**Robot arm on a floor track, for truck cab lines**

**Who and why**
- Truck plants that run and repair their own cells. One six-axis arm, riding along a cab, replaces two fixed ones.
- About 200 a year.

**What it must do**
- Carry 175 kg at the tool flange, two shifts a day.
- Reach 2.55 m from the arm's upright axis to the wrist centre.
- Work all round the carriage, with no dead sector.
- Travel at least 2.2 m, at 0.8 m/s or more.

**Room and mass**
- Track, moving cables and carriage, at either end of travel, stay within 4.2 m by 2.7 m of floor.
- Under 4 t in all.
- Stands on plain concrete that may fall 15 mm along the track.

**Fits**
- Tool face to ISO 9409-1-160-11-M12.
- Runs from the plant's own cabinet: 560 V bus, seven motor channels, 24 V for brakes.

**Surroundings and safety**
- Indoors, 5 to 40 °C, with grinding dust and weld spatter.
- ISO 10218-1. A trapped person can be freed with the drives off.

**Upkeep**
- Plant fitters change any motor within one shift, with hand tools and a hoist.
- Few kinds of spare.

**Money**
- Works cost of no more than €75,000, without the cabinet.

**Who makes it**
- A heavy-machinery works with its own machine shop.
- Its longest milling table takes 2 m.
- It has no machine that grinds gear teeth.

The designer's answer:

**What 175 kg at full stretch asks**

I start with the links. The shoulder lies 320 mm ahead of the upright axis and 780 above the carriage. The lower arm is 1,075 long, and the forearm 1,142 with a 200 rise at the elbow. With the lower arm 85° forward, the wrist centre is 320 + 1,075 sin 85° + √(1,142² + 200²) = 2,550 mm out. The flange is 200 further.

The payload alone puts 1.72 kN × 2.43 m = 4.2 kNm on the shoulder. With my estimates for lower arm (160 kg), arm housing and tube (280 kg) and wrist (130 kg), it comes to about 11.4 kNm. At the carriage that is some 14 kNm of tipping. Braking hard with the shoulder's peak torque of 12 kNm makes it 26.

**Springs instead of a larger shoulder motor**

A 9.3 kW motor gives 26 Nm; through 290:1 and losses I count on 6.3 kNm, at up to 70°/s. Holding 11.4 would take a motor nearly twice as large. A counterweight would add mass to swing and to drive along the track. A gas cylinder needs recharging, which the plant would pay for. I choose three nested steel springs in a can behind the shoulder, pulling on a pin 170 mm from the axis.

They give 89 N/mm and 23 kN with the arm upright. At 85° the rod has come out 176 mm, so the pull is 39 kN on a 168 mm lever: 6.6 kNm. The drive keeps 4.8. Near upright with the forearm level, the springs help little: payload 1.72 × 1.34 = 2.3 kNm, and with the arm's own weight about 4.7. The drive holds most with the lower arm 45° forward: load and arm make about 9.6, the springs 29 kN × 0.142 m = 4.1, which leaves 5.5. At 220:1 it would have only 4.8; hence the 290:1. Its peak could then pass 12 kNm, so the controller limits it to that. With the lower arm right back and the forearm still level, springs and load push the same way: springs 5.6, load 0.6, less about 2.3 for the arm's own weight, so some 3.9.

The middle spring sees 8 × 12,000 × 153 / (π × 19³) = 682 MPa, and the other two as much, or 805 with the coils' curvature; all three are 51CrV4, shot-peened and preset. Wire 1 mm thicker, in fewer coils, would give 118 N/mm, but at 760 to 800 MPa, and with a fatigue safety of only about 1.05 if every cycle runs to 85°. The thinner wire takes at least a tenth off each stress, which makes it 1.05 / 0.9 = 1.17. The pin is 42CrMo4, 40 mm thick; 39 kN at 20 mm from its seat bends it to 126 MPa.

The elbow carries nearly the same moment as the upright shoulder, so it gets the same motor, and 220:1 gives it 4.8 kNm, enough only if my estimated masses hold. Axis 1 holds no weight. It has 4.4 kNm to swing about 3,200 kg m² at full reach, or 1.4 rad/s². Track and axes 1 to 3 thus share one motor, which helps price and spares. Bought cycloidal reducers carry the three joints on their own bearings. For the shoulder's I specify 18 kNm of tilting moment, against an estimated 12.5.

A fixed stop would leave axis 1 a dead sector. Its stop is therefore a 45 mm pin that leans 25° either way, so the arm can come right round from both sides. A crash at full speed bends it, and it is replaced. At 100°/s the arm brings 4.9 kJ; whether the bent pin stops it must be worked out.

**A track from two-metre pieces**

The beams are 3,620 mm long and the table takes 2 m, so each beam is two weldments of 1,810. Each is milled after welding and joined by a splice bar. Solid bars of 80 × 140 would weigh 636 kg a track; box tube with 8 mm walls weighs about 176. The four rail blocks stand 640 × 1,380 mm apart; under 26 kNm of tipping and 26 kN of weight, the worst presses with about 30 kN. Between feet 660 apart that gives 30,000 × 660 / 4 / 105,000 mm³ = 47 MPa in the tube; the splice is still to be worked out.

A 50 mm ball screw with 40 mm of lead would have to turn at 1,200 rpm for 0.8 m/s, but whips at about 1,050 on simple supports 2.4 m apart. Stiffer supports would help, but it would still be one long spare, while a rack can be changed length by length. So a rack it is: module 4, in four lengths, induction-hardened, with only back and underside ground. A 25-tooth pinion behind a 15:1 gearbox could push with 26 × 15 / 0.05 = 7.8 kN; I rate it at 4.5, which moves 2.7 t at 1.7 m/s². Slots in the gearbox's plate set the backlash. Two hydraulic buffers at each end take 2,200 J; the carriage brings 1,350 at 1 m/s and its drive 675. That leaves under a tenth, on an estimated mass; weighing may call for larger ones.

**Turning the wrist without ground gears**

Driving the wrist by shafts through the forearm keeps motors out of it, but needs nested shafts and precise bevel gears of our own. I put motor 5 inside the tube and motor 6 in the hand instead. The price is wiring that twists.

Axis 4 needs a hollow middle for that wiring. Rather than buy another large hollow reducer, I set the motor to one side: a bought 9:1 gearhead, then 24:64 and 21:101 teeth, 115.4:1 in all. That gives 1.3 kNm after losses; payload on a hand bent square needs 0.34, and the hand itself a little more. The quench distorts unground teeth, so the countershaft runs on an eccentric axle that is turned from outside, with the lid shut, until the last mesh is close. Two taper roller bearings carry the tube.

On axis 5 the cut gears (46:70:80) lie ahead of a 41:1 reducer, which divides their play by 41. With a 2:1 bevel box the total is 142.6:1. I rate the axis at 1.3 kNm, within the reducer's 1.4. Axis 6 has 0.7 kNm from 141:1, and a centred load asks only for acceleration.

**Iron where the shape is hollow, plate where it is flat**

At 200 a year, patterns pay and die-casting dies don't. Base, frame, lower arm, arm housing, tube, fork, hand and spring can are sand-cast in ductile iron, with draft and 4 mm of stock on milled faces. The lower arm must step 205 mm sideways from hub to hub, so that the forearm can lie in the arm's middle plane; welding that from plate would take many seams, while one long core leaves walls of about 14 mm. Flat covers are laser-cut, shafts and flanges turned; two plastic covers get simple moulds. The carriage is 40 mm plate, milled only at its seats.

**Cables**

A chain 200 mm wide tows the floor cables in four lanes, at a bend radius of 111 mm. Those for the arm plug into the base's tail, a closed room under gaskets that keeps dust off two boards. The harness rises through axis 1, runs inside the lower arm and passes through the tube. It is made of loose single cores and thin screened pairs, since stiff cable wouldn't bear the twist. The tool's wires have their own hose outside, kept taut by a spring reel.

**Building and mending it**

The track is levelled first; then come rack, rails, carriage and chain. Base and frame go on as one unit, then lower arm, spring can, upper arm and wrist. The can is pinned on with the lower arm upright, where the pull is least. Input gears slide onto keyed motor shafts and are held by a set screw, so no press is needed to change a motor. Four holes in the can's cap let a press ease the springs.

**Against the brief**

- Payload: to be tested. The shoulder needs at most 5.5 kNm and is rated at 4.8 × 290 / 220 = 6.3; the elbow needs nearly 4.7 of its 4.8. Both rest on estimated masses and a load centred on the flange's face; every 100 mm further out adds 0.17 kNm, which the shoulder can bear but the elbow can't.
- Reach: met, 2.55 m.
- All-round work: met, ±180°.
- Travel and speed: met, 2.55 m and 1 m/s, of 1.19 at the motor's 3,400 rpm.
- Floor: met. The carriage overhangs the track's ends, so the length is about 3.8 m, or 4.0 with buffers crushed; the width is 2.43 m.
- Mass: met by estimate, 3.1 t.
- Uneven floor: met; the jack screws lift 25 mm.
- Tool face: met, eleven M12 and a 12 mm dowel hole on a 160 mm circle.
- Cabinet: to be tested. Its bus, channel count and 24 V fit, but the plant must confirm 17 A, and 46 A at peak, on four channels, and the board that reads the arm's resolvers still needs its program.
- Two shifts: to be tested. The springs' fatigue safety is about 1.17 if every cycle runs to 85°. A break would throw its load onto the shoulder's drive and brake: without the outer spring 4.8 + 3.4 = 8.2 kNm, above the drive's rated 6.3, so the brake must be specified for that. The reducers' life has yet to be calculated.
- Dust, spatter and 40 °C: to be tested.
- ISO 10218-1: to be assessed.
- Freeing a person: partly missed. Buttons on the base release the arm's six brakes, but the carriage's brake can be released only from the cabinet. One more button on the base must release it too. That takes a seventh release relay on the brake board and a wire to the carriage's motor. How the relay parts this brake from the cabinet's line has to be worked out, or the button would open the arm's brakes as well. When the mains fail, a 24 V battery of 7 Ah keeps up the releases; all seven brakes take 5.5 A, which it bears for half an hour. It is to come with the arm, in a box beside the cabinet that isn't in the model yet, and feeds nothing else, so that the contactors still drop. A released shoulder or elbow may sink, and with the lower arm back the springs swing it forward, so the arm must be secured both ways first.
- Motor change in a shift: to be tested. Motor 5 is the slow one, as the wrist must come off.
- Few kinds of spare: partly met. Three sizes of motor serve seven axes, but all eight gear units differ. Would the plant take at least 27 kg more at the elbow, and some 70°/s there instead of 90, to have the shoulder's reducer there too, and stock seven?
- Cost: not costed. The shared motor, the springs, sand castings and unground teeth serve it. It must be added up against the €75,000 before release.

Some weak spots stay open. Axis 4 keeps two to four minutes of arc of play; the plant must say if that suits its work. Hose and wrist harness bend tightly at the ends of axes 4 and 5, so their radii need checking. The shoulder reducer's bearing rating needs its supplier's word. The castings' thick places should be sectioned on the first pieces. The track covers bear a person over their ribs, but may dent at the outer edge between them, and need closer ribs there.

**The carriage's brake button is still to come**

The model that follows doesn't have this button yet, and no arm may ship until it does. The elbow's reducer can wait for the buyer's answer, unless the arm, once weighed, asks more than 4.8 kNm of it.

design.py (build123d, millimetres) builds the pieces and their assembly, and ends with product, the parts list, where each made piece names the folder of its shop programs. Its other words: bodies: what moves as one, the first standing still; joins: how the copies of a body hold; joints: a tree, each at 0 in the pose drawn; stops: copies that meet at the end of a range; loops: pins that close a linkage; couples: gears, screws, belts and cables; followers: pushed along until they touch; springs: their two ends; order: each copy with the way it comes from, and how far; show: about six seconds of the product at work; stands: false if it is held, hung or bolted down; mounted: what a wall, door or bench holds; pushed: stays until it is moved on; yearly: how many are made in a year; spec: the ratings, loads, sizes and flows of such a product; drives: what moves each axis; tools: tool points with their payload; harnesses: wires and cables with their ends, holds and runs, cut to length; tolerances: datums, sizes and fits that matter, by piece. Part 1 of 6:

FILE: design.py
"""Six-axis arm, 175 kg payload and 2.55 m reach, on a floor track with an energy chain."""

import math
from collections import defaultdict, namedtuple
from functools import cache
from itertools import accumulate

from build123d import *


Motor = namedtuple("Motor", "square length flange spigot circle screw shaft stub key seal")
Reducer = namedtuple("Reducer", "body depth flange thick nose hub face bore circle bolts bolt hub_circle hub_bolts hub_bolt pinion offset")
Bearing = namedtuple("Bearing", "bore outside width")
Gear = namedtuple("Gear", "module teeth shift start width play", defaults=(0.05,))  # play: how much the teeth are thinned, in modules
Clamp = namedtuple("Clamp", "bore height pitch screw")
Spring = namedtuple("Spring", "outside wire coils free step")  # step: on which step of its seats it stands
Lane = namedtuple("Lane", "across clamp tow")  # where it lies in the chain; its clamp, and where that stands on the tow arm
Dome = namedtuple("Dome", "height inset fullness")  # inset: of its crown from its outline; fullness: 2 is an ellipse, more is squarer
Stop = namedtuple("Stop", "radius depth pad half tail")  # inner radius, and depth along it; thickness of the buffer; half the angle of the arm's lug; the angle at which a buffer's lug runs out

SHOULDER_X, SHOULDER_Z = 320, 780
LOWER_ARM, ELBOW_RISE, FOREARM, HAND = 1075, 200, 1142, 200
TRAVEL, TRIP, BUFFER_AT = 1275, 1285, 1300  # each way from the track's middle: the working range, the limit switches, the buffers
RANGE = {"track": (-TRAVEL, TRAVEL), "axis 1": (-180, 180), "axis 2": (-65, 85), "axis 3": (-180, 70), "axis 4": (-300, 300), "axis 5": (-120, 120), "axis 6": (-300, 300)}
POSE = {"track": 540, "axis 1": 94, "axis 2": 0, "axis 3": 28, "axis 4": 15, "axis 5": 20, "axis 6": 0}
ARM_Y = -60  # axis 1 from the carriage's middle

# ---- Shop sizes
STOCK, DRAFT, LEAD = 4, 2, 0.8  # machining stock of castings and weldments; draft; lead-in chamfer
SEAT_DEPTH, POCKET_R = 3, 14  # of the seats that are milled into rolled plate
SLIP, PRESS, RING_FIT = 0.04, 0.04, 0.015  # off a spigot; onto a pressed shaft; on a bearing ring whose clearance can't be set (m6, N7)
DIAMOND_PLAY = {20: 0.08, 8: 0.06}  # off the head of a diamond pin of that size
SEAT_PLAY, RUN_PLAY, BOND_PLAY = 0.12, 0.15, 0.03  # more play for a large seat; in a bush that bright bar slides through; for retaining compound (H7)
DRIVE_FIT, BUSH_FIT, EYE_FIT = 0.08, 0.06, 0.03  # interference on a large taper bearing's cup; on a bronze bush; on the ring in the rod's eye (P7)
SHEET, PLATE = 3, 4  # folded steel; flat covers
PITCH = {3: 0.5, 4: 0.7, 5: 0.8, 6: 1, 8: 1.25, 10: 1.5, 12: 1.75, 16: 2, 18: 1, 20: 1.5, 24: 3, 32: 1.5}  # M18, M20 and M32 are fine: sensor, oil plug, gland
CLEAR = {3: 3.4, 4: 4.5, 5: 5.5, 6: 6.6, 8: 9, 10: 11, 12: 13.5, 16: 17.5, 20: 22, 24: 26}
HEAD = {3: 5.5, 4: 7, 5: 8.5, 6: 10, 8: 13, 10: 16, 12: 18, 16: 24}  # ISO 4762
KEY = {3: 2.5, 4: 3, 5: 4, 6: 5, 8: 6, 10: 8, 12: 10, 16: 14}  # hexagon key
WASHER = {4: (4.3, 9, 0.8), 6: (6.4, 12, 1.6), 8: (8.4, 32, 4)}  # ISO 7089; M8: for a shaft's end
KEYS = {5: (5, 3), 6: (6, 3.5), 8: (7, 4), 10: (8, 5)}  # DIN 6885 by width: height, depth in the shaft
FIXTURE, LUG_D, LUG_T = 8.5, 36, 24  # holes and lugs that screw a casting to the machine's table

# ---- Bought units
LARGE = Motor(180, 255, 20, 114.3, 200, 12, 35, 50, 10, 52)
MEDIUM = Motor(130, 225, 14, 110, 145, 8, 22, 32, 6, 35)
SMALL = Motor(100, 175, 10, 95, 115, 6, 16, 30, 5, 28)
MOTOR_SPIGOT_L, MOTOR_EYE = 7, (0, 20)  # the thread for a lifting eye
INPUT_FIT, SET_SCREW, TRACK_INPUT, GEARBOX_INPUT = 0.02, 5, 50, 34  # an input gear slides onto its motor's keyed shaft, and a set screw holds it; the hubs of the gearboxes' inputs
LATCH_SPOTS, ENTRIES, MODULE_PITCH = [(-35, 0), (35, 0)], {"heavy": -28, "light": 28}, 14.6  # size 24B: the hood's two M40 entries; six modules
INLET_H, PLUG_H, GLAND, GLAND_H, GROMMET_HOLE, LUG = 24, 110, 32, 20, 70, 1
SWING = Reducer(470, 73, 540, 35, 60, 400, 145, 110, 505, 20, 12, 300, 16, 16, 48, 175)
# Tilting moment on reducer 2 at 85 degrees: 8.5 kN m from balancer and weight; 12.5 with axis 1 at its rated torque, against 18; 18 with its peak, in a stop, against 36
SHOULDER = Reducer(376, 90, 420, 30, 50, 320, 58, 0, 398, 24, 12, 180, 14, 16, 48, 0)
MAIN = Reducer(328, 80, 370, 25, 50, 280, 58, 0, 348, 18, 12, 180, 14, 16, 48, 0)
WRIST = Reducer(150, 14, 196, 22, 58, 124, 74, 0, 174, 12, 8, 76, 8, 10, 26, 0)
TILT_UNIT, TILT_RATIO, TILT_STUB, TILT_RACES = Reducer(190, 36, 222, 14, 24, 124, 33, 0, 206, 16, 8, 96, 12, 10, 32, 0), 41, 25, (-15, 22)  # one minute of arc of play
PILOT = 5  # how deep a reducer's carrier sits in its link
FRONT_TAPER, REAR_TAPER = Bearing(160, 220, 38), Bearing(110, 150, 25)  # 32932, 32922
TILT_BALL, PINION_BALL = Bearing(100, 125, 13), Bearing(30, 62, 16)  # 61820, 6206
COUNTER_CAGE, COUNTER_CAGES, THRUST = Bearing(25, 33, 25), 3, Bearing(26, 44, 1.5)  # needle cages fill the countershaft from end to end; thrust washers keep both in place
IDLER_NEEDLE, EYE_ROLLER = Bearing(30, 47, 16), Bearing(40, 80, 28)  # the second aligns itself, and bears 90 kN at rest
TUBE_SEAL, SLEEVE_SEAL, TILT_SEAL, PINION_SEAL = Bearing(190, 220, 12), Bearing(60, 80, 8), Bearing(100, 120, 10), Bearing(30, 52, 7)  # DIN 3760 form A
CENTRE_SEAL, CENTRE_SEAT = Bearing(100, 130, 12), 30  # it runs on a tube that is pressed so deep into the carrier of reducer 1
ARM_CLAMP, BRANCH_CLAMP, LEAD_CLAMP, WRIST_CLAMP = Clamp(27, 40, 40, 50), Clamp(22, 40, 40, 50), Clamp(18, 40, 40, 50), Clamp(12, 20, 24, 30)
HOSE_CLAMP, HOSE_EYE, HOSE_RING, HOSE_RING_D, CLAMP_L = Clamp(43, 70, 62, 80), Clamp(52, 70, 62, 80), Clamp(50, 70, 70, 80), 90, 30  # the hose slides through eye and ring
TRUMPET_R, TRUMPET_FLARE, TRUMPET_WALL = 68, 40, 3  # the ring is as long as it is wide, and bends the hose on no less than this radius
FRICTION_L, CABLE_BUSH_L = 6.3, 14

# ---- End stops and zero gauges
SHOULDER_STOP, ELBOW_STOP = Stop(216, 80, 80, 8, 48), Stop(202, 55, 50, 7, 44)  # the shoulder's hard buffers take 2,500 J at 250 kN in a stroke of 28, the elbow's 1,000 J at 170 kN in 30
STOP_W, STOP_GAP, STOP_PAST, STOP_PLATE = 50, 7, 1, 6  # width, room to the face beside it; degrees past the range; a buffer's steel plate
DAMPER_L, DAMPER_W, DAMPER_H, DAMPER_GAP, DAMPER_X = 80, 30, 30, 3, 183  # the tool flange's rim meets a damper of axis 5 squarely, so far along the hand; it takes 220 J at 43 kN in a stroke of 14
GAUGE_PIN, GAUGE_FOOT, GAUGE_R = 12, 8, 227  # at zero, a pin passes through both links of axes 1 to 3, and a bridge gauge stands in both of axes 4 to 6

# ---- Track
MODULE_L, BEAM_X = 1810, 690  # a beam is two weldments, each of which goes on the router's table whole
BEAM_W, BEAM_H, BEAM_WALL = 80, 140, 8
FOOT_L, FOOT_W, FOOT_T, FOOT_X, FEET = 156, 160, 15, 652, (-660, 0, 660)  # levelled on their jack screws, grouted, and then anchored
SPLICE_T, SPLICE_H, SPLICE_L, SPIGOT, SPIGOT_L = 20, 80, 220, 50, 80
TIE, TIE_WALL, TIE_PITCH, TIE_Z = 70, 5, 704, 22
TIES = [TIE_PITCH * (k - 2.5) for k in range(6)]
SLEEPER, SLEEPER_H, SLEEPER_WALL, SLEEPER_L = 50, 40, 3, 782
BEAM_IN, BEAM_OUT, BEAM_Z, BEAM_TOP = BEAM_X - BEAM_W / 2, BEAM_X + BEAM_W / 2, FOOT_T + BEAM_H / 2, FOOT_T + BEAM_H
RAIL_W, RAIL_H, RAIL_PITCH, RAIL_HOLES, RAIL_SINK = 45, 38, 105, 34, 17  # profile rail size 45
POST_IN, POST_OUT, POST_FOOT, POST_TOP, POST_T = 596, 715, 100, 275, 25
SEAT_W, SEAT_T, SEAT_L = 60, 16, MODULE_L - POST_T
BLOCK_W, BLOCK_BODY, BLOCK_L, BLOCK_H, BLOCK_HOLES, BLOCK_Y = 120, 86, 140, 60, (100, 80), 320
RUNNER_W, RUNNER_L, RUNNER_T, RUNNER_X = 235, 800, 30, 717.5
CHEEK_W, CHEEK_H, CHEEK_L, CHEEK_X = 50, 45, 710, 810
CARRIAGE_W, CARRIAGE_L, CARRIAGE_T = 1670, 1240, 40
RAIL_Z = BEAM_TOP + SEAT_T
RUNNER_Z = RAIL_Z + BLOCK_H - SEAT_DEPTH
DECK_Z = RUNNER_Z + RUNNER_T + CHEEK_H + CARRIAGE_T - 2 * SEAT_DEPTH
COVER_IN, COVER_OUT, COVER_Z, COVER_SKIRT, COVER_LIP = 570, 775, 288, 190, 24  # one length to a module; they meet under the carriage
RIB_T, RIB_W, RIB_H, RIBS = 20, 24, 22, (-780, -260, 260, 780)  # one rib bears a person's 1.5 kN and gives 1 mm
BOSS_W, BOSS_H, BOSS_L, BOSS_Z = 25, 60, BEAM_IN - COVER_IN - SHEET - RIB_W, 126
BUFFER_D, BUFFER_L, BUFFER_STROKE, BUFFER_X, BUFFER_Z = 45, 250, 75, 622, 182  # a pair takes 2,200 J; the carriage brings 1,300 J at full speed, and its drive 700 J more
STRIKER_W, STRIKER_H, STRIKER_L = 40, 65, 2 * (SEAT_L - BUFFER_L - BUFFER_AT)
RACK_TEETH, RACK_COUNT, RACK, RACK_X, RACK_Z, SHELF_W, SHELF_T = 56, 4, 39.5, 737, 102, 45, 26  # short lengths, whose back and underside are ground straight after hardening
TRACK_PINION, TRACK_RATIO = Gear(4, 25, 0, 0, 42), 15
DRIVE_X, DRIVE_Y, DRIVE_T = RACK_X + RACK + TRACK_PINION.module * (TRACK_PINION.teeth / 2 - 1), 400, 20
RACK_PITCH = RACK_TEETH * math.pi * TRACK_PINION.module
RACK_L, RACKS = round(RACK_PITCH - 0.3, 1), [DRIVE_Y + RACK_PITCH * (k - (RACK_COUNT - 1) / 2) for k in range(RACK_COUNT)]  # they meet in the middle of a gap
GEARBOX_D, GEARBOX_H, GEARBOX_NECK, GEARBOX_NECK_L, GEARBOX_SHAFT = 140, 115, 70, 200, 40
GUARD_D, GUARD_L, GUARD_WALL, GUARD_COLLAR, GUARD_EAR = 126, 135, 4, 24, 9
SENSORS, SENSOR_L, FLAG_W, FLAG_L, FLAG_T = [(680, 250), (610, 250)], 70, 40, 110, 6  # each passes 3 over its flag, to the end of the buffers' stroke, and 9 over the cover
TRAY_X, TRAY_W, TRAY_L, TRAY_LIP = -1275, 410, 3 * TIE_PITCH + SLEEPER, 20
TRAY_Y, TRAY_Z = TIE_PITCH, TIE_Z + SLEEPER_H
CHAIN_X, CHAIN_W, CHAIN_H, CHAIN_PITCH, LINKS, LINK_BEND = -1240, 200, 50, 100, 26, 58
TONGUE, TONGUE_T, LINK_SIDE, LINK_PIN, RELIEF, LANE_W = 138, 3, 7, 18, 60, 42
LANES = {name: Lane(LANE_W * (k - 1.5), clamp, tow) for k, (name, clamp, tow) in enumerate((
    ("signals", WRIST_CLAMP, -1110), ("light", BRANCH_CLAMP, -1058), ("heavy", ARM_CLAMP, -998), ("track", LEAD_CLAMP, -880)))}  # the cables lie side by side between separators
TOW_Y, TOW_W, TOW_H, TOW_L, TOW_IN = -450, 50, 30, 670, -680
CHAIN_Z = TRAY_Z + SHEET + CHAIN_H / 2
CHAIN_R = (DECK_Z - CHAIN_H / 2 - CHAIN_Z) / 2

# ---- Base
BASE_FRONT, BASE_HALF, BASE_H, BASE_WALL = 380, 360, 115, 24
TAIL_END, TAIL_START, TAIL_HALF, TAIL_H, TAIL_FLOOR = -730, -395, 310, 205, 22
NECK_D, NECK_Z, NECK_WALL = 440, 165, 40
PAD_X, PAD_Y, PAD_L, PAD_W, PAD_Z, SOLE = 220, 300, 160, 84, 50, 3  # four bolting pads, which stand proud of the underside
TOP_X, TOP_L, TOP_W = -568, 270, 500  # the tail's top cover
PANEL_Z, PANEL_W, PANEL_H = 102, 520, 166  # the connector plate
POWER_Y, SIGNAL_Y, BUTTONS_Y, BUTTON_PITCH = -150, -20, 135, 24
BUTTON_GUARD_L, BUTTON_GUARD_W, BUTTON_GUARD_T, FINGER = 150, 70, 15, 20  # the caps lie 10 below its face
SMB_X, SMB_Y, SMB_L, SMB_W, BRAKE_L, BRAKE_W, PCB, STANDOFF = -530, 110, 110, 170, 170, 80, 1.6, 12
BATTERY_Y = -175
GASKET, SQUEEZED = 2, 1.6  # under the tail's cover and the connector plate
ENTRY_X, ENTRY_Y, ENTRY_Z, ENTRY_L, ENTRY_W, ENTRY_T, CUT_OUT = -436, -40, 62, 147, 58, 20, (112, 36)  # a split frame seals both harnesses, which are potted there, into the tail's front wall
PIN_X, PIN_D, PIN_PIVOT, PIN_TAIL, PIN_TOP, PIN_SWING, PIVOT_D = -332, 45, 162, 22, 192, 25, 20  # it bears the drive at 300 MPa; a crash at full speed bends it, and it is replaced
PIN_SLEEVE, PIN_SLEEVE_L, FRAME_LUG_W = 65, 80, 50
SOCKET_W, SOCKET_L, SOCKET_Z, SOCKET_H, SLOT_W = 90, 200, 130, 100, 57
SLOT_L = 2 * math.ceil((SOCKET_Z + SOCKET_H - PIN_PIVOT) * math.tan(math.radians(PIN_SWING)) + PIN_D / 2 / math.cos(math.radians(PIN_SWING)))  # the pin leans on the slot's end

# ---- Frame
DRUM_D, DRUM_Z, DRUM_TOP = 580, NECK_Z - PILOT + SWING.face, 420
RING_R, RING_Y, RING_BACK, MOTOR_2_Y = 245, 35, 155, 180
RING_ROOM, OIL_LEVEL = 204, 368  # the radius of reducer 2's oil room; the level plug of axis 1, whose input gear dips 10 into the oil
MOTOR_1_AT, MOTOR_1_Z = 114, DRUM_TOP + 6
MOTOR_1_X, MOTOR_1_Y = SWING.offset * math.cos(math.radians(MOTOR_1_AT)), SWING.offset * math.sin(math.radians(MOTOR_1_AT))
HAUNCH = [(366, 78, 270, -120, 170), (410, 72, 390, -125, 194), (470, 74, 440, -50, 182), (560, 96, 470, 50, 145)]  # height; rear, front, right, left
HAUNCH_ROOM = [(410, 102, 372, -82, 166), (470, 102, 410, -14, 156), (530, 112, 432, 52, 136)]
PIVOT_X, PIVOT_Z, BALANCER_Y = -350, 610, -175
EAR_GAP, EAR_T, EAR_R, TRUNNION, SHELF = 294, 46, 68, 36, 42
HATCH_X, HATCH_Y, HATCH_Z, HATCH_L, HATCH_W = 275, 200, 476, 190, 96
HORN_X, HORN_Y, HORN_Z = 190, -250, 470

# ---- Balancer, from its trunnions
CAN_D, CAN_BORE, CAN_REAR, CAN_FLOOR, CAN_FRONT, CAN_NOSE, CAN_HALF, CAN_BOSS = 270, 236, -230, 322, 350, 364, 141, 76
TRUNNION_FLOAT = 3  # each way between the bushes' collars and the ears' cast faces: the rod's eye locates the can
CAN_BAND, CAN_RIM_L, CAN_BELT = 280, 45, 100  # a raised rim behind, and a belt at the trunnions
CAP_T, CRANK, EYE_GAP = 22, 170, 6
CRANK_Y, CRANK_BORE, CRANK_HEAD = BALANCER_Y + EYE_ROLLER.width / 2 + EYE_GAP, 45, 12
CRANK_AT = math.degrees(math.atan2(SHOULDER_Z - PIVOT_Z, SHOULDER_X - PIVOT_X))  # the pull is on the axis when the lower arm is upright
CRANK_X, CRANK_Z = -CRANK * math.cos(math.radians(CRANK_AT)), -CRANK * math.sin(math.radians(CRANK_AT))
ROD_D, ROD_L, ROD_BORE, GUIDE_D, GUIDE_WALL, GUIDE_L, PISTON_D, PISTON_T, ROD_SEAT = 70, 610, 36, 30, 5, 335, 230, 18, 6
EYE_R, EYE_L, EYE_T = 56, 105, 35
ROD_WIPER = Bearing(ROD_D, ROD_D + 8, 5)
OUTER_SPRING, MIDDLE_SPRING, INNER_SPRING = Spring(230, 25, 10, 795, 0), Spring(172, 19, 12.5, 740, 1), Spring(126, 14, 16.8, 715, 2)
SPRING_GRADE = "51CrV4, tempered to 1600 MPa"  # shot-peened and preset
SPRING_RIM, SPRING_STEP, SPRING_PLAY = 6, 8, 2  # each spring is centred at both ends by the next step of its seats
MANDREL_D, MANDREL_L = 96, 235  # the inner spring would buckle: it bears on this guide, 1 off its bore, before it meets the middle one, 4 off

# ---- Lower arm: along it, right and left side, front and rear
ARM_ROWS = [(-205, -138, -30, -205, 205), (20, -138, -30, -205, 205), (150, -172, -30, -192, 180), (270, -240, -32, -178, 134),
            (420, -322, -88, -170, 140), (560, -385, -160, -170, 168), (690, -418, -208, -176, 184), (860, -420, -233, -186, 194),
            (1270, -388, -235, -195, 195)]  # the waist in its back clears the balancer until the rear buffer is crushed
ARM_WALL, HUB_RIM, HUB_T, PORT_D, PORT_RIM = 14, 20, 35, 212, 250
SHOULDER_PORT_Y, ELBOW_PORT_Y = -143, -404
PORT_CONE_R, PORT_CONE_DEPTH, PORT_CONE_H = 120, 30, 70  # it starts within the shoulder port's rim, so far behind its face, and widens at 45 degrees
ARM_HATCH_Y, ARM_HATCH_Z, ARM_CLAMP_Z, ARM_CLAMP_Y = -424, 765, 290, -272

# ---- Arm housing and tube
ELBOW_R, ELBOW_Y, MOTOR_3_Y = 200, -170, 105
BARREL_D, BARREL_FRONT, BARREL_WALL = 270, 284, 15
CASE_FRONT, CASE_FLOOR, CASE_REAR, CASE_R, LOBE_R, LOBE, TRAIN_AT = -105, -130, -210, 165, 118, 215, 25
MOTOR_4_X, TUNNEL, CASE_JOINT = -80, (130, 110), -127  # the gear case has draft both ways from the joint of its cores
# The flanks of both meshes bear 1,060 MPa at the rated torque and 1,500 at the peak
# No machine here grinds teeth: they are cut with backlash for the quench, which varies it by 0.07, two minutes of arc, round the tube's wheel
MOTOR_PINION, COUNTER_WHEEL = Gear(2, 24, 0.3, 0, 28, 0.02), Gear(2, 64, -0.3, 0, 24, 0.02)
COUNTER_PINION, TUBE_WHEEL, COUNTER_D = Gear(2.5, 21, 0.5, 0, 50, 0.02), Gear(2.5, 101, -0.5, 0, 45, 0.02), 48
# The countershaft runs on one eccentric axle, so both its ends move alike. Drawn in the middle, at 0.1 of backlash; the swing changes that by 0.11 each way
AXLE_HEAD, AXLE_SEAT, AXLE_D, AXLE_THROW, AXLE_SWING = 46, 15, 22, 0.2, 50
AXLE_FLATS, AXLE_END, SETTING_D, SETTING_CIRCLE, END_FLOAT = 17, 14, 72, 54, 0.4
GEARHEAD_RATIO, GEARHEAD_T, GEARHEAD_NOSE, GEARHEAD_NOSE_L, GEARHEAD_SHAFT, GEARHEAD_END = 9, 40, 80, 50, 25, 80
REAR_TAPER_X, FRONT_TAPER_X, TUBE_WHEEL_X, TUBE_END = -125, 232, -205, -170
LID_T, LID_EDGE, HOOD_R, HOOD_H, HOOD_WALL = 20, 3, 92, 96, 3
TUBE_D, TUBE_NECK, TUBE_FLANGE, TUBE_FLANGE_T, TUBE_BORE, TUBE_SPIGOT = 232, 206, 254, 22, 182, 200
RING_STALK, WRIST_STALK = (106, 287), (140, 255)  # how far out and up each hose post holds its clamp
HOSE_POST_T, HOSE_POST_W, HOSE_FOOT_L, HOSE_FOOT = 20, 30, 84, 24
HOSE_Y, HOSE_AT, COLLAR_AT, REEL_AT, REEL_Y = -115, 195, -48, -8, -60  # round the elbow's drum: the eye that the hose enters by; its collar at rest, and the reel that pulls it
REEL_D, REEL_W, REEL_FOOT, REEL_PITCH, CORD = 100, 36, 6, 76, 3
GUIDE_AT, GUIDE_R, GUIDE_REACH, GUIDE_CLAMP_R = 45, 308, 336, 130  # the elbow's harness guide stands where the lower arm never comes, and reaches round its hub toward the axis

# ---- Wrist, from its centre. Tube and wrist lie rolled over: +y, the side of the gears, is the arm's right, and -z is up
WRIST_ROLL, FORK_REAR, FORK_THROAT, THROAT_R, FORK_GAP, FORK_SIDE, PRONG_EDGE = 180, -350, -195, 70, 105, 130, 6
FORK_ROWS = [(FORK_REAR - STOCK, 127, 127, 125), (-305, 124, 122, 106), (-250, 114, 111, 64), (-195, 106, 103, 30), (-115, 102, 86, 12)]  # along; half height at the gears and at the cables; corner
GEAR_PLAN, CABLE_PLAN = [(28, 0, 112), (0, 0, 119), (-254, 0, 92), (0, 0, 119)], [(0, 0, 84), (-240, 0, 98)]  # each prong and its cover, from the side
GEAR_DOME, CABLE_DOME = Dome(64, 74, 2.9), Dome(35, 70, 2.6)
DOME_WALL, SCALLOP, SCALLOP_H, SPOT_FACE = 5, 7.5, 10, 1.6  # the screws sit in scallops of this radius, so far above the rim
TILT_PINION, IDLER, TILT_WHEEL, BEVEL_RATIO = Gear(2, 46, 0, 217, 12), Gear(2, 70, 0, 0, 12), Gear(2, 80, 0, 16, 12), 2  # ahead of the reducer: 950 N on the teeth at most
TILT_HUB, TILT_HUB_Y = 48, FORK_SIDE + TILT_UNIT.depth + 2 - TILT_WHEEL.start
IDLER_FOOT, IDLER_FOOT_T, IDLER_PILOT, IDLER_POST = 64, 8, 8, 36
BEVEL_BOX, BEVEL_FLANGE, BEVEL_X, BEVEL_FLANGE_T, BEVEL_BORE = 100, 180, -328, 14, 22
SHIM, SHIM_BORE = 0.5, 148  # picked in steps of 0.02 to bring the bevel gearbox's bore in line with the pinion's bearing
TILT_D, TILT_BORE, TILT_REAR, TILT_FRONT, TILT_HALF, TILT_SEAT = 196, 140, -78, 70, 101, 97
DRIVE_BOSS, TILT_BOSS, TRUNNION_BORE, ADAPTER_T, TILT_CAP_H = 136, 116, 54, 30, 52
FLANGE_D, FLANGE_T, FLANGE_CIRCLE, FLANGE_RECESS = 200, 30, 160, 100  # ISO 9409-1-160-11-M12


# ---- Planes, patterns and machined features

WAYS = {"+X": (1, 0, 0), "-X": (-1, 0, 0), "+Y": (0, 1, 0), "-Y": (0, -1, 0), "+Z": (0, 0, 1), "-Z": (0, 0, -1)}
CENTRE = ((0, 0),)

Facing = namedtuple("Facing", "plane d core spots", defaults=(0, CENTRE))  # a round face; core: what is open already
Flat = namedtuple("Flat", "plane width height spots", defaults=(CENTRE,))  # the whole top of a pad
Pocket = namedtuple("Pocket", "plane width height depth spots", defaults=(CENTRE,))  # the plane is its floor; it may run out over an edge
Bore = namedtuple("Bore", "plane d depth core spots", defaults=(0, CENTRE))  # flat-bottomed, with a lead-in
Holes = namedtuple("Holes", "plane spots d depth kind through sink", defaults=("drill", False, None))  # kind: drill, tap or ream
Keyseat = namedtuple("Keyseat", "plane width length depth")


def on(way, x=0, y=0, z=0):
    """The plane through a point that looks one way."""
    return Plane((x, y, z), WAYS["+Y" if "X" in way else "+X"], WAYS[way])


def top(z):
    return on("+Z", z=z)


def spun(plane, angle, u=0, v=0):
    """The plane turned about its normal, and then moved within itself."""
    return Plane(plane.location * Rot(0, 0, angle) * Pos(u, v))


def back(plane):
    return Plane(plane.origin, plane.x_dir, -plane.z_dir)


def polar(radius, *angles):
    return [(radius * math.cos(math.radians(a)), radius * math.sin(math.radians(a))) for a in angles]


def ring(d, count, start=None):
    start = 180 / count if start is None else start
    return polar(d / 2, *[start + 360 * k / count for k in range(count)])


def grid(width, height, columns=2, rows=2, at=(0, 0)):
    steps = lambda span, count: [span * (k / (count - 1) - 0.5) for k in range(count)] if count > 1 else [0]
    return [(at[0] + u, at[1] + v) for u in steps(width, columns) for v in steps(height, rows)]


def border(width, height, columns, rows):
    return [(u, v) for u, v in grid(width, height, columns, rows) if abs(u) == width / 2 or abs(v) == height / 2]


def tapped(plane, spots, thread, depth, through=False):
    return Holes(plane, spots, thread, depth, "tap", through)


def passing(plane, spots, thread, depth, sink=0):
    """Clearance holes, counterbored so deep for the head."""
    return Holes(plane, spots, CLEAR[thread], depth, "drill", True, (HEAD[thread] + 2, sink) if sink else None)


def fixture(plane, spots, depth):
    return Holes(plane, spots, FIXTURE, depth, "drill", True)


def ledge(z, shoulder, width, length):
    """A face along a welded-on bar, which leaves a datum shoulder on its -x side."""
    return Pocket(on("+Z", shoulder + width / 2, 0, z), width, length + 4 * POCKET_R, STOCK)


def whole_face(plane, plan):
    """All that an outline round circles covers."""
    rear, front = min(u - r for u, _, r in plan), max(u + r for u, _, r in plan)
    return Flat(spun(plane, 0, (rear + front) / 2), front - rear, 2 * max(r for *_, r in plan))


def clamp_holes(plane, clamp, depth=13, through=False):
    return tapped(plane, grid(0, clamp.pitch, 1), 6, depth, through)


def gauge_hole(plane, depth, through=False):
    return Holes(plane, CENTRE, GAUGE_PIN, depth, "ream", through)


def gauge_seat(plane):
    return Holes(plane, CENTRE, GAUGE_FOOT, 8, "ream")


def grease_way(plane, depth, through=False):
    return [Holes(plane, CENTRE, 6.8, depth, "drill", through), tapped(plane, CENTRE, 8, 10)]


def stop_lines(seat, stop, *ends):
    """The radii on which the arm's lug meets a joint's two buffers. ends: where that lug stands at each end of its range, the anticlockwise one first."""
    return [spun(seat, end + side * (stop.half + STOP_PAST)) for end, side in zip(ends, (1, -1))]


def buffer_screws(lines, stop):
    """In the faces of the two lugs that carry the buffers."""
    faces = [Plane(line.location * Pos(stop.radius + stop.depth / 2, side * stop.pad, STOP_GAP + STOP_W / 2) * Rot(90 * side, 0, 0)) for line, side in zip(lines, (1, -1))]
    return [buffer_holes(face, stop.depth) for face in faces]


def buffer_holes(face, length):
    return tapped(face, buffer_spots(length), 8, 16)


def buffer_spots(length):
    return grid(length / 2, 0, 2, 1)


def motor_seat(plane, motor, core, depth):
    return [Bore(plane, motor.spigot, MOTOR_SPIGOT_L + 1, core), tapped(plane, ring(motor.circle, 4), motor.screw, depth)]


def motor_key(motor):
    return Keyseat(spun(on("+X", motor.shaft / 2, 0, -motor.stub / 2 - 4), 90), motor.key, motor.stub - 14, KEYS[motor.key][1])


def set_screw_hole(motor, hub):
    """In an input gear's hub, opposite the key."""
    return tapped(on("-X", -hub / 2, 0, -motor.stub / 2 - 4), CENTRE, SET_SCREW, (hub - motor.shaft) / 2, True)


def stepped(outside, inside=(), edge=LEAD):
    """A turned profile from (diameter, length) steps, each list from z = 0 up, with its outer corners chamfered."""
    side = lambda steps: [(d / 2, z - part) for (d, length), z in zip(steps, accumulate(s[1] for s in steps)) for part in (length, 0)]
    corners = side(outside) + side(inside or [(0, sum(s[1] for s in outside))])[::-1]
    profile = []
    for a, b, c in zip(corners[-1:] + corners, corners, corners[1:] + corners[:1]):
        outer = (b[0] - a[0]) * (c[1] - b[1]) > (b[1] - a[1]) * (c[0] - b[0])
        size = min(edge, math.dist(a, b) / 2.5, math.dist(b, c) / 2.5)
        profile += [tuple(p + (q - p) * size / math.dist(b, far) for p, q in zip(b, far)) for far in (a, c)] if outer and b[0] else [b]
    return profile


def tip(gear):
    return gear.module * (gear.teeth + 2 + 2 * gear.shift)


def centres(one, other):
    return one.module * (one.teeth + other.teeth) / 2


# ---- Machining of the track
ANCHOR_SPOTS, JACK_SPOTS = [(-42, 35)], [(-42, -35)]
RAIL_SPOTS = grid(0, RAIL_PITCH * (RAIL_HOLES - 1), 1, RAIL_HOLES)
RACK_SPOTS, RACK_DOWELS = grid(0, 660, 1, 4, at=(14, 0)), grid(0, 450, 1, at=(14, 0))  # at this pitch a shelf's holes for one module fall between those for the other
SHELF_SPOTS, SHELF_DOWELS = (sorted((u, (y + v) % MODULE_L - MODULE_L / 2) for y in RACKS for u, v in spots) for spots in (RACK_SPOTS, RACK_DOWELS))  # either module's
CHEEK_SPOTS, STRIKER_SPOTS = grid(0, 640, 1, 6), grid(0, 390, 1, 4)
SPLICE_SPOTS, SPIGOT_SPOTS = grid(50, 44, at=(SPLICE_L / 4, 0)), [(-20, 0), (-55, 0)]
BLOCK_SPOTS = [spot for y in (-BLOCK_Y, BLOCK_Y) for spot in grid(*BLOCK_HOLES, at=(BEAM_X - RUNNER_X, y))]
PADS = grid(2 * PAD_X, 2 * PAD_Y)
BASE_BOLTS = [spot for pad in PADS for spot in grid(80, 0, 2, 1, at=pad)]
BASE_DOWELS = [(PAD_X, PAD_Y), (-PAD_X, -PAD_Y)]
DRIVE_BOLTS, GEARBOX_BOLTS = grid(60, 150, at=(-150, 0)), ring(170, 4, 0)
TOW_BOLTS, TONGUE_SPOTS = grid(90, 0, 2, 1, at=(TOW_IN - 75, 0)), grid(130, 0, 2, 1)
TRAY_SPOTS = grid(TRAY_W - 60, 3 * TIE_PITCH, 2, 4)
TRAY_CHAIN_SPOTS = [(u + CHAIN_X - TRAY_X, TIES[2] - TRAY_Y) for u, _ in TONGUE_SPOTS]
DECK_CLAMPS = [spun(on("+Z", -755, 310), 90), on("+Z", -300, 420), on("+Z", 280, 420)]
SIGNAL_CLAMPS = [spun(on("+Z", -790, 390), 90), on("+Z", -300, 480), on("+Z", 280, 480)]
BEAM_CUTS = [passing(on("-X", -BEAM_W / 2, -MODULE_L / 2), SPLICE_SPOTS, 12, BEAM_WALL)]
SPLICE_CUTS = [tapped(top(SPLICE_T), [(end * u, v) for end in (1, -1) for u, v in SPLICE_SPOTS], 12, SPLICE_T, True)]
TIE_CUTS = [passing(top(TIE), [(end * (BEAM_IN + u), v) for end in (1, -1) for u, v in SPIGOT_SPOTS], 12, TIE_WALL)]
SPIGOT_CUTS, FOOT_CUTS = [tapped(top(0), SPIGOT_SPOTS, 12, 24)], [tapped(top(FOOT_T), JACK_SPOTS, 16, FOOT_T, True)]
SEAT_CUTS = [ledge(SEAT_T, -RAIL_W / 2, SEAT_W, SEAT_L), tapped(top(SEAT_T), [(0, v - SEAT_L / 2) for _, v in RAIL_SPOTS if v > 0], 12, SEAT_T, True)]
SHELF_CUTS = [ledge(SHELF_T, 0, SHELF_W, MODULE_L), tapped(top(SHELF_T), SHELF_SPOTS, 10, SHELF_T, True), Holes(top(SHELF_T), SHELF_DOWELS, 10, 20, "ream")]
RACK_CUTS = [passing(top(RACK), RACK_SPOTS, 10, RACK), Holes(top(RACK), RACK_DOWELS, 10, RACK, "ream", True)]
SLEEPER_CUTS = [Holes(on("+Z", TRAY_X + BEAM_OUT + SLEEPER_L / 2, 0, SLEEPER_H), grid(TRAY_W - 60, 0, 2, 1) + [(u + CHAIN_X - TRAY_X, v) for u, v in TONGUE_SPOTS], 9, SLEEPER_WALL, "drill", True)]
TRACK_EARTH, CARRIAGE_EARTH = on("+Z", CHAIN_X + TONGUE_SPOTS[0][0], TIES[1], TRAY_Z), on("+Z", -170, 370)
POST_CUTS = [tapped(top(POST_T), [(BUFFER_X, BUFFER_Z)], 20, POST_T, True)]
BOSS_SPOTS = grid(0, BOSS_H - 24, 1)
COVER_SPOTS = [(y, v) for y in RIBS for _, v in BOSS_SPOTS]
BOSS_CUTS, RIB_CUTS = [tapped(top(BOSS_L), BOSS_SPOTS, 8, 20)], [passing(spun(on("-X", 0, BOSS_Z + SHEET - COVER_Z, RIB_T / 2), 90), BOSS_SPOTS, 8, RIB_W)]
BLOCK_PORT, STRIKER_CUTS = on("+X", BLOCK_BODY / 2, 0, 26), [tapped(top(0), STRIKER_SPOTS, 12, 26)]
RUNNER_FIXTURE, CARRIAGE_FIXTURE = fixture(top(RUNNER_T), grid(60, 400), RUNNER_T), fixture(top(0), grid(1000, 1000), CARRIAGE_T)
RUNNER_SCREWS = passing(top(RUNNER_T), BLOCK_SPOTS + [(BUFFER_X - RUNNER_X, v) for _, v in STRIKER_SPOTS], 12, RUNNER_T, 13)
RUNNER_UNDER = [Pocket(on("-Z", BEAM_X - RUNNER_X, 0, SEAT_DEPTH), BLOCK_W + 10, BLOCK_L + 50, SEAT_DEPTH, grid(0, 2 * BLOCK_Y + 40, 1))]
RUNNER_OVER = [Pocket(on("+Z", CHEEK_X - RUNNER_X, 0, RUNNER_T - SEAT_DEPTH), CHEEK_W + 8, CHEEK_L + 4 * POCKET_R, SEAT_DEPTH), RUNNER_SCREWS]
RUNNER_JIG = [tapped(RUNNER_OVER[0].plane, CHEEK_SPOTS, 16, RUNNER_T - SEAT_DEPTH, True)]
CHEEK_CUTS = [passing(top(CHEEK_H), CHEEK_SPOTS, 16, CHEEK_H)]
CHEEK_BOLTS = Bore(top(0), 26, 20, CLEAR[16], [(x, v) for x in (-CHEEK_X, CHEEK_X) for _, v in CHEEK_SPOTS])
BASE_SEAT, DRIVE_SEAT = on("+Z", 0, ARM_Y, -SEAT_DEPTH), on("+Z", DRIVE_X, DRIVE_Y, -SEAT_DEPTH)
CARRIAGE_HOLES = [CARRIAGE_FIXTURE, passing(top(0), CHEEK_BOLTS.spots, 16, CARRIAGE_T)]
CARRIAGE_UNDER = [Pocket(on("-Z", z=SEAT_DEPTH - CARRIAGE_T), CHEEK_W + 8, CHEEK_L + 2 * POCKET_R, SEAT_DEPTH, grid(2 * CHEEK_X, 0, 2, 1))]
CARRIAGE_OVER = [Pocket(BASE_SEAT, PAD_L + 12, PAD_W + 12, SEAT_DEPTH, PADS), Pocket(spun(DRIVE_SEAT, 0, -92), 244, 210, SEAT_DEPTH), CHEEK_BOLTS]
CARRIAGE_JIG = [tapped(BASE_SEAT, BASE_BOLTS, 24, CARRIAGE_T - SEAT_DEPTH, True), Holes(BASE_SEAT, BASE_DOWELS, 20, 25, "ream"), tapped(DRIVE_SEAT, DRIVE_BOLTS, 12, 24),
                tapped(on("+Z", y=TOW_Y), TOW_BOLTS, 10, 24), tapped(top(0), SENSORS, 18, CARRIAGE_T, True), tapped(CARRIAGE_EARTH, CENTRE, 6, 12),
                *[clamp_holes(seat, LEAD_CLAMP) for seat in DECK_CLAMPS], *[clamp_holes(seat, WRIST_CLAMP) for seat in SIGNAL_CLAMPS]]
DRIVE_PLATE_CUTS = [Bore(top(DRIVE_T), GEARBOX_NECK, DRIVE_T + 0.5, GEARBOX_NECK - 4), tapped(top(DRIVE_T), GEARBOX_BOLTS, 12, DRIVE_T, True)]
TOW_CLAMPS = {name: spun(on("+Z", lane.tow - TOW_IN + TOW_L / 2, 0, TOW_H), 90) for name, lane in LANES.items()}
TOW_CUTS = [*[clamp_holes(TOW_CLAMPS[name], lane.clamp) for name, lane in LANES.items()],
            passing(on("+Z", TOW_L / 2 - TOW_IN, 0, TOW_H), TOW_BOLTS, 10, TOW_H), tapped(on("-Z", CHAIN_X - TOW_IN + TOW_L / 2), TONGUE_SPOTS, 6, 14)]
TRACK_PINION_SHAPE = stepped([(tip(TRACK_PINION), TRACK_PINION.width)], [(GEARBOX_SHAFT, TRACK_PINION.width)])
TRACK_KEYWAY, COUNTER_KEYWAY, STUB_KEYWAY = (12, 23.3), (8, 27.3), (8, 15.8)  # for keys to DIN 6885: width, floor from the axis
GEARBOX_END = RACK_Z + 1 - DECK_Z + SEAT_DEPTH - DRIVE_T
GUARD_SCREW, GUARD_PORT = on("+Y", 52, GUARD_EAR, GUARD_COLLAR / 2 + 1), on("-Y", 0, -GUARD_D / 2 - 10, -30)
END_WASHER_SHAPE = stepped([(56, 8)], [(CLEAR[12], 8)])

# ---- Machining of the base
TOP_SEAT, PANEL_SEAT, SOCKET_SEAT = on("+Z", TOP_X, 0, TAIL_H + 2), on("-X", TAIL_END, 0, PANEL_Z), on("+Z", PIN_X, 0, SOCKET_Z)
SMB_SEAT, BATTERY_SEAT = on("+Z", SMB_X, SMB_Y, TAIL_FLOOR), on("+Z", SMB_X, BATTERY_Y, TAIL_FLOOR)
TOP_SPOTS, PANEL_SPOTS, SOCKET_SPOTS = border(TOP_L - 26, TOP_W - 26, 3, 5), border(PANEL_W - 24, PANEL_H - 22, 5, 3), grid(SOCKET_W - 42, SOCKET_L - 42)
SMB_SPOTS, BRAKE_SPOTS, BATTERY_SPOTS = grid(SMB_L - 10, SMB_W - 10), grid(BRAKE_L - 10, BRAKE_W - 10, 3, 2), grid(84, 0, 2, 1)
POWER_SPOTS, SIGNAL_SPOTS, BUTTONS = grid(130, 32), grid(28, 28), grid(5 * BUTTON_PITCH, 0, 6, 1, at=(0, 20))
ENABLE, BUTTON_GUARD_SPOTS = [(BUTTON_PITCH / 2, -20)], grid(5 * BUTTON_PITCH, 0, 2, 1, at=(0, -20))
BUTTON_GUARD_CUTS = [Holes(top(BUTTON_GUARD_T), BUTTONS + ENABLE, FINGER, BUTTON_GUARD_T, "drill", True), passing(top(BUTTON_GUARD_T), BUTTON_GUARD_SPOTS, 4, BUTTON_GUARD_T)]
TOP_WINDOW, PANEL_WINDOW = (TOP_L - 54, TOP_W - 54, 20), (PANEL_W - 50, PANEL_H - 46, 14)
ENTRY_SEAT, ENTRY_BORES = on("-X", ENTRY_X, ENTRY_Y, ENTRY_Z), {"base left": (30, BRANCH_CLAMP.bore - 1), "base right": (-30, ARM_CLAMP.bore)}
BASE_EARTH, PANEL_EARTH = on("+Z", -610, -205, TAIL_FLOOR), on("-Z", -70, 40)
BASE_RING = passing(on("-Z", z=NECK_Z - NECK_WALL), ring(SWING.hub_circle, SWING.hub_bolts), SWING.hub_bolt, NECK_WALL - PILOT)
BASE_FIXTURE = [fixture(top(BASE_H), grid(560, 300), BASE_WALL)]
BASE_SOLE = on("-Z", z=-SEAT_DEPTH)
BASE_UNDER = [Flat(BASE_SOLE, PAD_L + 10, PAD_W + 6, PADS), Facing(BASE_RING.plane, 350, 160), BASE_RING,
              Holes(BASE_SOLE, [(x, -y) for x, y in BASE_DOWELS], 20, PAD_Z + SOLE + SEAT_DEPTH, "ream", True), Holes(BASE_SOLE, BASE_BOLTS, 25, PAD_Z + SEAT_DEPTH, "drill", True)]
BASE_OVER = [Facing(top(NECK_Z), NECK_D + 10, 160), Bore(top(NECK_Z), SWING.hub + SEAT_PLAY, PILOT, 160), Facing(top(PAD_Z), 52, 0, BASE_BOLTS),
             Flat(TOP_SEAT, TOP_L, TOP_W), tapped(TOP_SEAT, TOP_SPOTS, 6, 12), Flat(SOCKET_SEAT, SOCKET_W + 4, SOCKET_L + 4)]
BASE_REAR = [Flat(PANEL_SEAT, PANEL_W, PANEL_H)]
BASE_JIG = [tapped(SOCKET_SEAT, SOCKET_SPOTS, 16, SOCKET_Z - BASE_H + BASE_WALL, True), gauge_hole(on("+Z", -PIN_X, 0, BASE_H), 15),
            tapped(PANEL_SEAT, PANEL_SPOTS, 6, 12), tapped(SMB_SEAT, SMB_SPOTS, 3, 8), tapped(BATTERY_SEAT, BATTERY_SPOTS, 4, 10),
            tapped(BASE_EARTH, CENTRE, 6, 12), tapped(ENTRY_SEAT, POWER_SPOTS, 5, 12)]
PANEL_CUTS = [tapped(on("+Z", POWER_Y, 0, PLATE), POWER_SPOTS, 4, PLATE, True), tapped(on("+Z", SIGNAL_Y, 0, PLATE), SIGNAL_SPOTS, 3, PLATE, True),
              tapped(on("+Z", BUTTONS_Y, 0, PLATE), BRAKE_SPOTS, 3, PLATE, True), tapped(on("+Z", BUTTONS_Y, 0, PLATE), BUTTON_GUARD_SPOTS, 4, PLATE, True), tapped(PANEL_EARTH, CENTRE, 6, PLATE, True)]
SOCKET_SLOT = [Pocket(on(way, z=SOCKET_H / 2).offset(-1), SLOT_W, SLOT_L, SOCKET_H / 2 + 1) for way in ("+Z", "-Z")]
SOCKET_CUTS = [passing(top(SOCKET_H), SOCKET_SPOTS, 16, SOCKET_H), Holes(on("+X", SOCKET_W / 2, 0, PIN_PIVOT - SOCKET_Z), CENTRE, PIVOT_D, SOCKET_W, "ream", True)]
STOP_PIN_CUTS = [Holes(on("+X", PIN_D / 2), CENTRE, PIVOT_D + 0.5, PIN_D, "drill", True)]

# ---- Machining of the frame
RING_SEAT, MOTOR_2_SEAT = on("-Y", SHOULDER_X, RING_Y, SHOULDER_Z), on("+Y", SHOULDER_X, MOTOR_2_Y, SHOULDER_Z)
MOTOR_1_SEAT, HATCH_SEAT = on("+Z", MOTOR_1_X, MOTOR_1_Y, MOTOR_1_Z), on("+Y", HATCH_X, HATCH_Y, HATCH_Z)
EAR_SEATS = [on(way, PIVOT_X, BALANCER_Y + side * (EAR_GAP / 2 + EAR_T + 2), PIVOT_Z) for way, side in (("+Y", 1), ("-Y", -1))]
HATCH_SPOTS, TRUNNION_SPOTS = grid(HATCH_L - 60, HATCH_W - 30), ring(66, 4)
RING_BOLTS, CASE_BOLTS, HUB_BOLTS = ring(SHOULDER.circle, SHOULDER.bolts), ring(MAIN.circle, MAIN.bolts), ring(MAIN.hub_circle, MAIN.hub_bolts)
SHOULDER_BUFFERS = stop_lines(RING_SEAT, SHOULDER_STOP, *[90 - end for end in RANGE["axis 2"]])
FRAME_CLAMPS = [spun(on("-X", 68, 36, 490), 90), spun(on("+Z", 20, -150, DRUM_TOP + 4), 90), spun(on("-Y", HORN_X, HORN_Y, HORN_Z), 55)]
FRAME_PLUGS = [tapped(MOTOR_2_SEAT, grid(0, 270, 1), 20, 45, True), tapped(on("+Z", -160, -90, DRUM_TOP + 4), CENTRE, 20, 46, True)]  # a plug in a cast face is a taper plug, which seals in its thread
SWING_DRAIN = tapped(on("-Y", 0, 1 - SWING.hub / 2, SWING.face - 40), CENTRE, 20, 24)  # in the reducer's carrier, under its oil room

LEVEL_PLUG = tapped(on("+Y", 0, DRUM_D / 2, OIL_LEVEL), CENTRE, 20, 27, True)
CENTRE_BORE = Bore(on("-Z", z=DRUM_Z + SWING.depth + 7), CENTRE_SEAL.outside, CENTRE_SEAL.width + 1, SWING.bore + 8)
CENTRE_TUBE_SHAPE = stepped([(SWING.bore + BUSH_FIT, CENTRE_SEAT), (SWING.bore + 8, 4), (CENTRE_SEAL.bore, 32)], [(CENTRE_SEAL.bore - 10, CENTRE_SEAT + 36)], 1.5)
DRUM_LUGS, RING_LUGS = polar(DRUM_D / 2 + 10, 65, 150), grid(228, 0, 2, 1, at=(0, RING_R - LUG_D / 2))
FRAME_FIXTURE = [fixture(top(DRUM_TOP - 12), DRUM_LUGS, LUG_T), fixture(top(DRUM_TOP + 4), [(-290, -150), (-150, -295)], SHELF),
                 fixture(RING_SEAT.offset(-3), RING_LUGS, 3 * LUG_T), fixture(RING_SEAT.offset(-3), polar(RING_R - 25, 15, 145, 225, 285), RING_BACK - RING_Y - 3)]
FRAME_UNDER = [Facing(on("-Z", z=DRUM_Z), DRUM_D + 4, SWING.body - 2 * STOCK), Bore(on("-Z", z=DRUM_Z), SWING.body + SEAT_PLAY, 26, SWING.body - 2 * STOCK),
               tapped(on("-Z", z=DRUM_Z), ring(SWING.circle, SWING.bolts), SWING.bolt, 24), CENTRE_BORE]
FRAME_OVER = [Flat(MOTOR_1_SEAT, LARGE.square, LARGE.square), motor_seat(MOTOR_1_SEAT, LARGE, 80, 24)[0]]
FRAME_RIGHT = [Facing(RING_SEAT, SHOULDER.flange + 6, SHOULDER.body - 2 * STOCK), Bore(RING_SEAT, SHOULDER.body + SEAT_PLAY, 36, SHOULDER.body - 2 * STOCK),
               tapped(RING_SEAT, RING_BOLTS, SHOULDER.bolt, 24)]
FRAME_EARS = [[Facing(seat, 104), tapped(seat, TRUNNION_SPOTS, 8, 16)] for seat in EAR_SEATS]
FRAME_LEFT = [Facing(MOTOR_2_SEAT, 330, 80), *motor_seat(MOTOR_2_SEAT, LARGE, 80, 24), Flat(HATCH_SEAT, HATCH_L, HATCH_W), tapped(HATCH_SEAT, HATCH_SPOTS, 6, 12)]
FRAME_JIG = [motor_seat(MOTOR_1_SEAT, LARGE, 80, 24)[1], *[Holes(seat, CENTRE, TRUNNION, EAR_T + 2, "ream", True) for seat in EAR_SEATS], *FRAME_PLUGS, LEVEL_PLUG,
             *buffer_screws(SHOULDER_BUFFERS, SHOULDER_STOP), *[clamp_holes(seat, ARM_CLAMP) for seat in FRAME_CLAMPS],
             gauge_hole(on("-Z", -PIN_X, 0, DRUM_Z + 1), 25), gauge_hole(spun(RING_SEAT.offset(-3), 0, 0, GAUGE_R), RING_BACK - RING_Y - 3, True)]

# ---- Machining of the balancer
CAN_SPOTS, PISTON_SPOTS = ring(254, 8), ring(54, 6)
CAN_SHAPE = [(CAN_BORE / 2, CAN_REAR), (CAN_BAND / 2, CAN_REAR), (CAN_BAND / 2, CAN_REAR + CAN_RIM_L, 6), (CAN_D / 2, CAN_REAR + CAN_RIM_L + 8, 6),
             (CAN_D / 2, -CAN_BELT / 2 - 8, 6), (CAN_BAND / 2, -CAN_BELT / 2, 6), (CAN_BAND / 2, CAN_BELT / 2, 6), (CAN_D / 2, CAN_BELT / 2 + 8, 6),
             (CAN_D / 2, CAN_FRONT - 4, 42), (62, CAN_FRONT, 8), (58, CAN_NOSE), (39, CAN_NOSE), (39, CAN_FLOOR), (CAN_BORE / 2, CAN_FLOOR, 4)]
CAN_REGISTER = Bore(on("-Z", z=CAN_REAR), CAN_BORE + 4, 6)
CAN_CUTS = [tapped(on("-Z", z=CAN_REAR), CAN_SPOTS, 8, 20), *[Bore(on(way, y=side * CAN_HALF), TRUNNION + 8, CAN_HALF - CAN_BORE / 2 + 3) for way, side in (("+Y", 1), ("-Y", -1))]]
CAP_SHAPE = stepped([(110, 10), (CAN_D, CAP_T), (CAN_BORE + 4 - SLIP - SEAT_PLAY, 5)], [(GUIDE_D, CAP_T + 15)], 1.5)
CAP_CUTS = [passing(on("-Z", z=10), CAN_SPOTS, 8, CAP_T), Holes(on("-Z", z=10), ring(170, 4), 24, CAP_T + 5, "drill", True)]  # the large holes take the press that eases the springs
OUTER_SPIGOT, MIDDLE_SPIGOT = (spring.outside - 2 * spring.wire - SPRING_PLAY for spring in (OUTER_SPRING, MIDDLE_SPRING))
PISTON_SHAPE = stepped([(PISTON_D, PISTON_T + ROD_SEAT - SPRING_STEP), (OUTER_SPIGOT, SPRING_STEP)], [(ROD_BORE - 2, PISTON_T), (ROD_D + 0.1, ROD_SEAT)])
SPRING_SEAT_SHAPE = stepped([(CAN_BORE - 8, SPRING_RIM), (OUTER_SPIGOT, SPRING_STEP), (MIDDLE_SPIGOT, SPRING_STEP), (MANDREL_D, SPRING_STEP)], [(ROD_D + 8 + RUN_PLAY, SPRING_RIM + 3 * SPRING_STEP)])
MANDREL_SHAPE, MANDREL_BORE = stepped([(MIDDLE_SPIGOT, SPRING_STEP), (MANDREL_D, MANDREL_L)], edge=2), ROD_D + 1
PISTON_CUTS = [passing(on("-Z"), PISTON_SPOTS, 8, PISTON_T)]
ROD_CUTS = [Holes(on("-Z"), CENTRE, GUIDE_D + 2, 275), Holes(on("-Z"), CENTRE, ROD_BORE, 80, "ream"), tapped(on("-Z"), PISTON_SPOTS, 8, 20), tapped(top(ROD_L), CENTRE, 24, 40),
            Holes(on("+X", ROD_D / 2, 0, 268), CENTRE, 4, ROD_D / 2 - 14, "drill", True)]  # the cross hole vents the bore
EYE_LIP = (EYE_T - EYE_ROLLER.width) / 2
EYE_CUTS = [Bore(top(EYE_T), EYE_ROLLER.outside - EYE_FIT, EYE_T - EYE_LIP, 54), Bore(on("-Z"), EYE_ROLLER.outside - 8, EYE_LIP + 1, 54), tapped(on("-X", -EYE_L, 0, EYE_T / 2), CENTRE, 24, 40)]
TRUNNION_PIN_SHAPE = stepped([(TRUNNION - SLIP, EAR_T + 26), (90, 12)])
TRUNNION_PIN_CUTS = [passing(top(EAR_T + 38), TRUNNION_SPOTS, 8, 12), *grease_way(top(EAR_T + 38), EAR_T + 28), Holes(on("+Y", 0, TRUNNION / 2, 14), CENTRE, 4, TRUNNION, "drill", True)]
CRANK_SHANK = CRANK_BORE - 1 + EYE_GAP + EYE_ROLLER.width  # it stays 1 off the bore's floor, so that its head clamps inner ring and spacer
CRANK_PIN_SHAPE, EYE_SPACER_SHAPE = stepped([(EYE_ROLLER.bore, CRANK_SHANK), (50, CRANK_HEAD)]), stepped([(50, EYE_GAP)], [(EYE_ROLLER.bore + 0.1, EYE_GAP)], 0.5)
CRANK_PIN_CUTS = [passing(on("-Z"), CENTRE, 12, CRANK_SHANK + CRANK_HEAD)]

# ---- Machining of the lower arm
HUBS = [on("+Y", y=RING_Y - SHOULDER.face + PILOT), on("+Y", y=ELBOW_Y - MAIN.face + PILOT, z=LOWER_ARM)]
PORTS = [on("-Y", y=SHOULDER_PORT_Y), on("-Y", y=ELBOW_PORT_Y, z=LOWER_ARM)]
STOP_LUGS = [spun(on("+Y", y=RING_Y - STOP_GAP), -90), spun(on("+Y", y=ELBOW_Y - STOP_GAP, z=LOWER_ARM), 90)]
CRANK_SEAT, ARM_HATCH = on("-Y", CRANK_X, CRANK_Y, CRANK_Z), spun(on("-Y", 0, ARM_HATCH_Y, ARM_HATCH_Z), 90)
ARM_CLAMPS = [spun(on("-Y", 0, ARM_CLAMP_Y, ARM_CLAMP_Z), 90), spun(on("-Y", 0, ARM_CLAMP_Y - 10, ARM_HATCH_Z), 90)]
PORT_SPOTS = ring((PORT_D + PORT_RIM) / 2, 6)
ARM_FIXTURE = [fixture(hub, ring(70, 4), HUB_T + PILOT + STOCK) for hub in HUBS]
HUB_RINGS = [passing(back(hub.offset(-PILOT - HUB_T - STOCK)), HUB_BOLTS, MAIN.hub_bolt, HUB_T + PILOT + 2 * STOCK, STOCK) for hub in HUBS]
ARM_LEFT = [cut for hub, reducer in zip(HUBS, (SHOULDER, MAIN)) for cut in (Facing(hub, reducer.hub + 2 * HUB_RIM + 6, 120), Bore(hub, reducer.hub + SEAT_PLAY, PILOT, 120))]
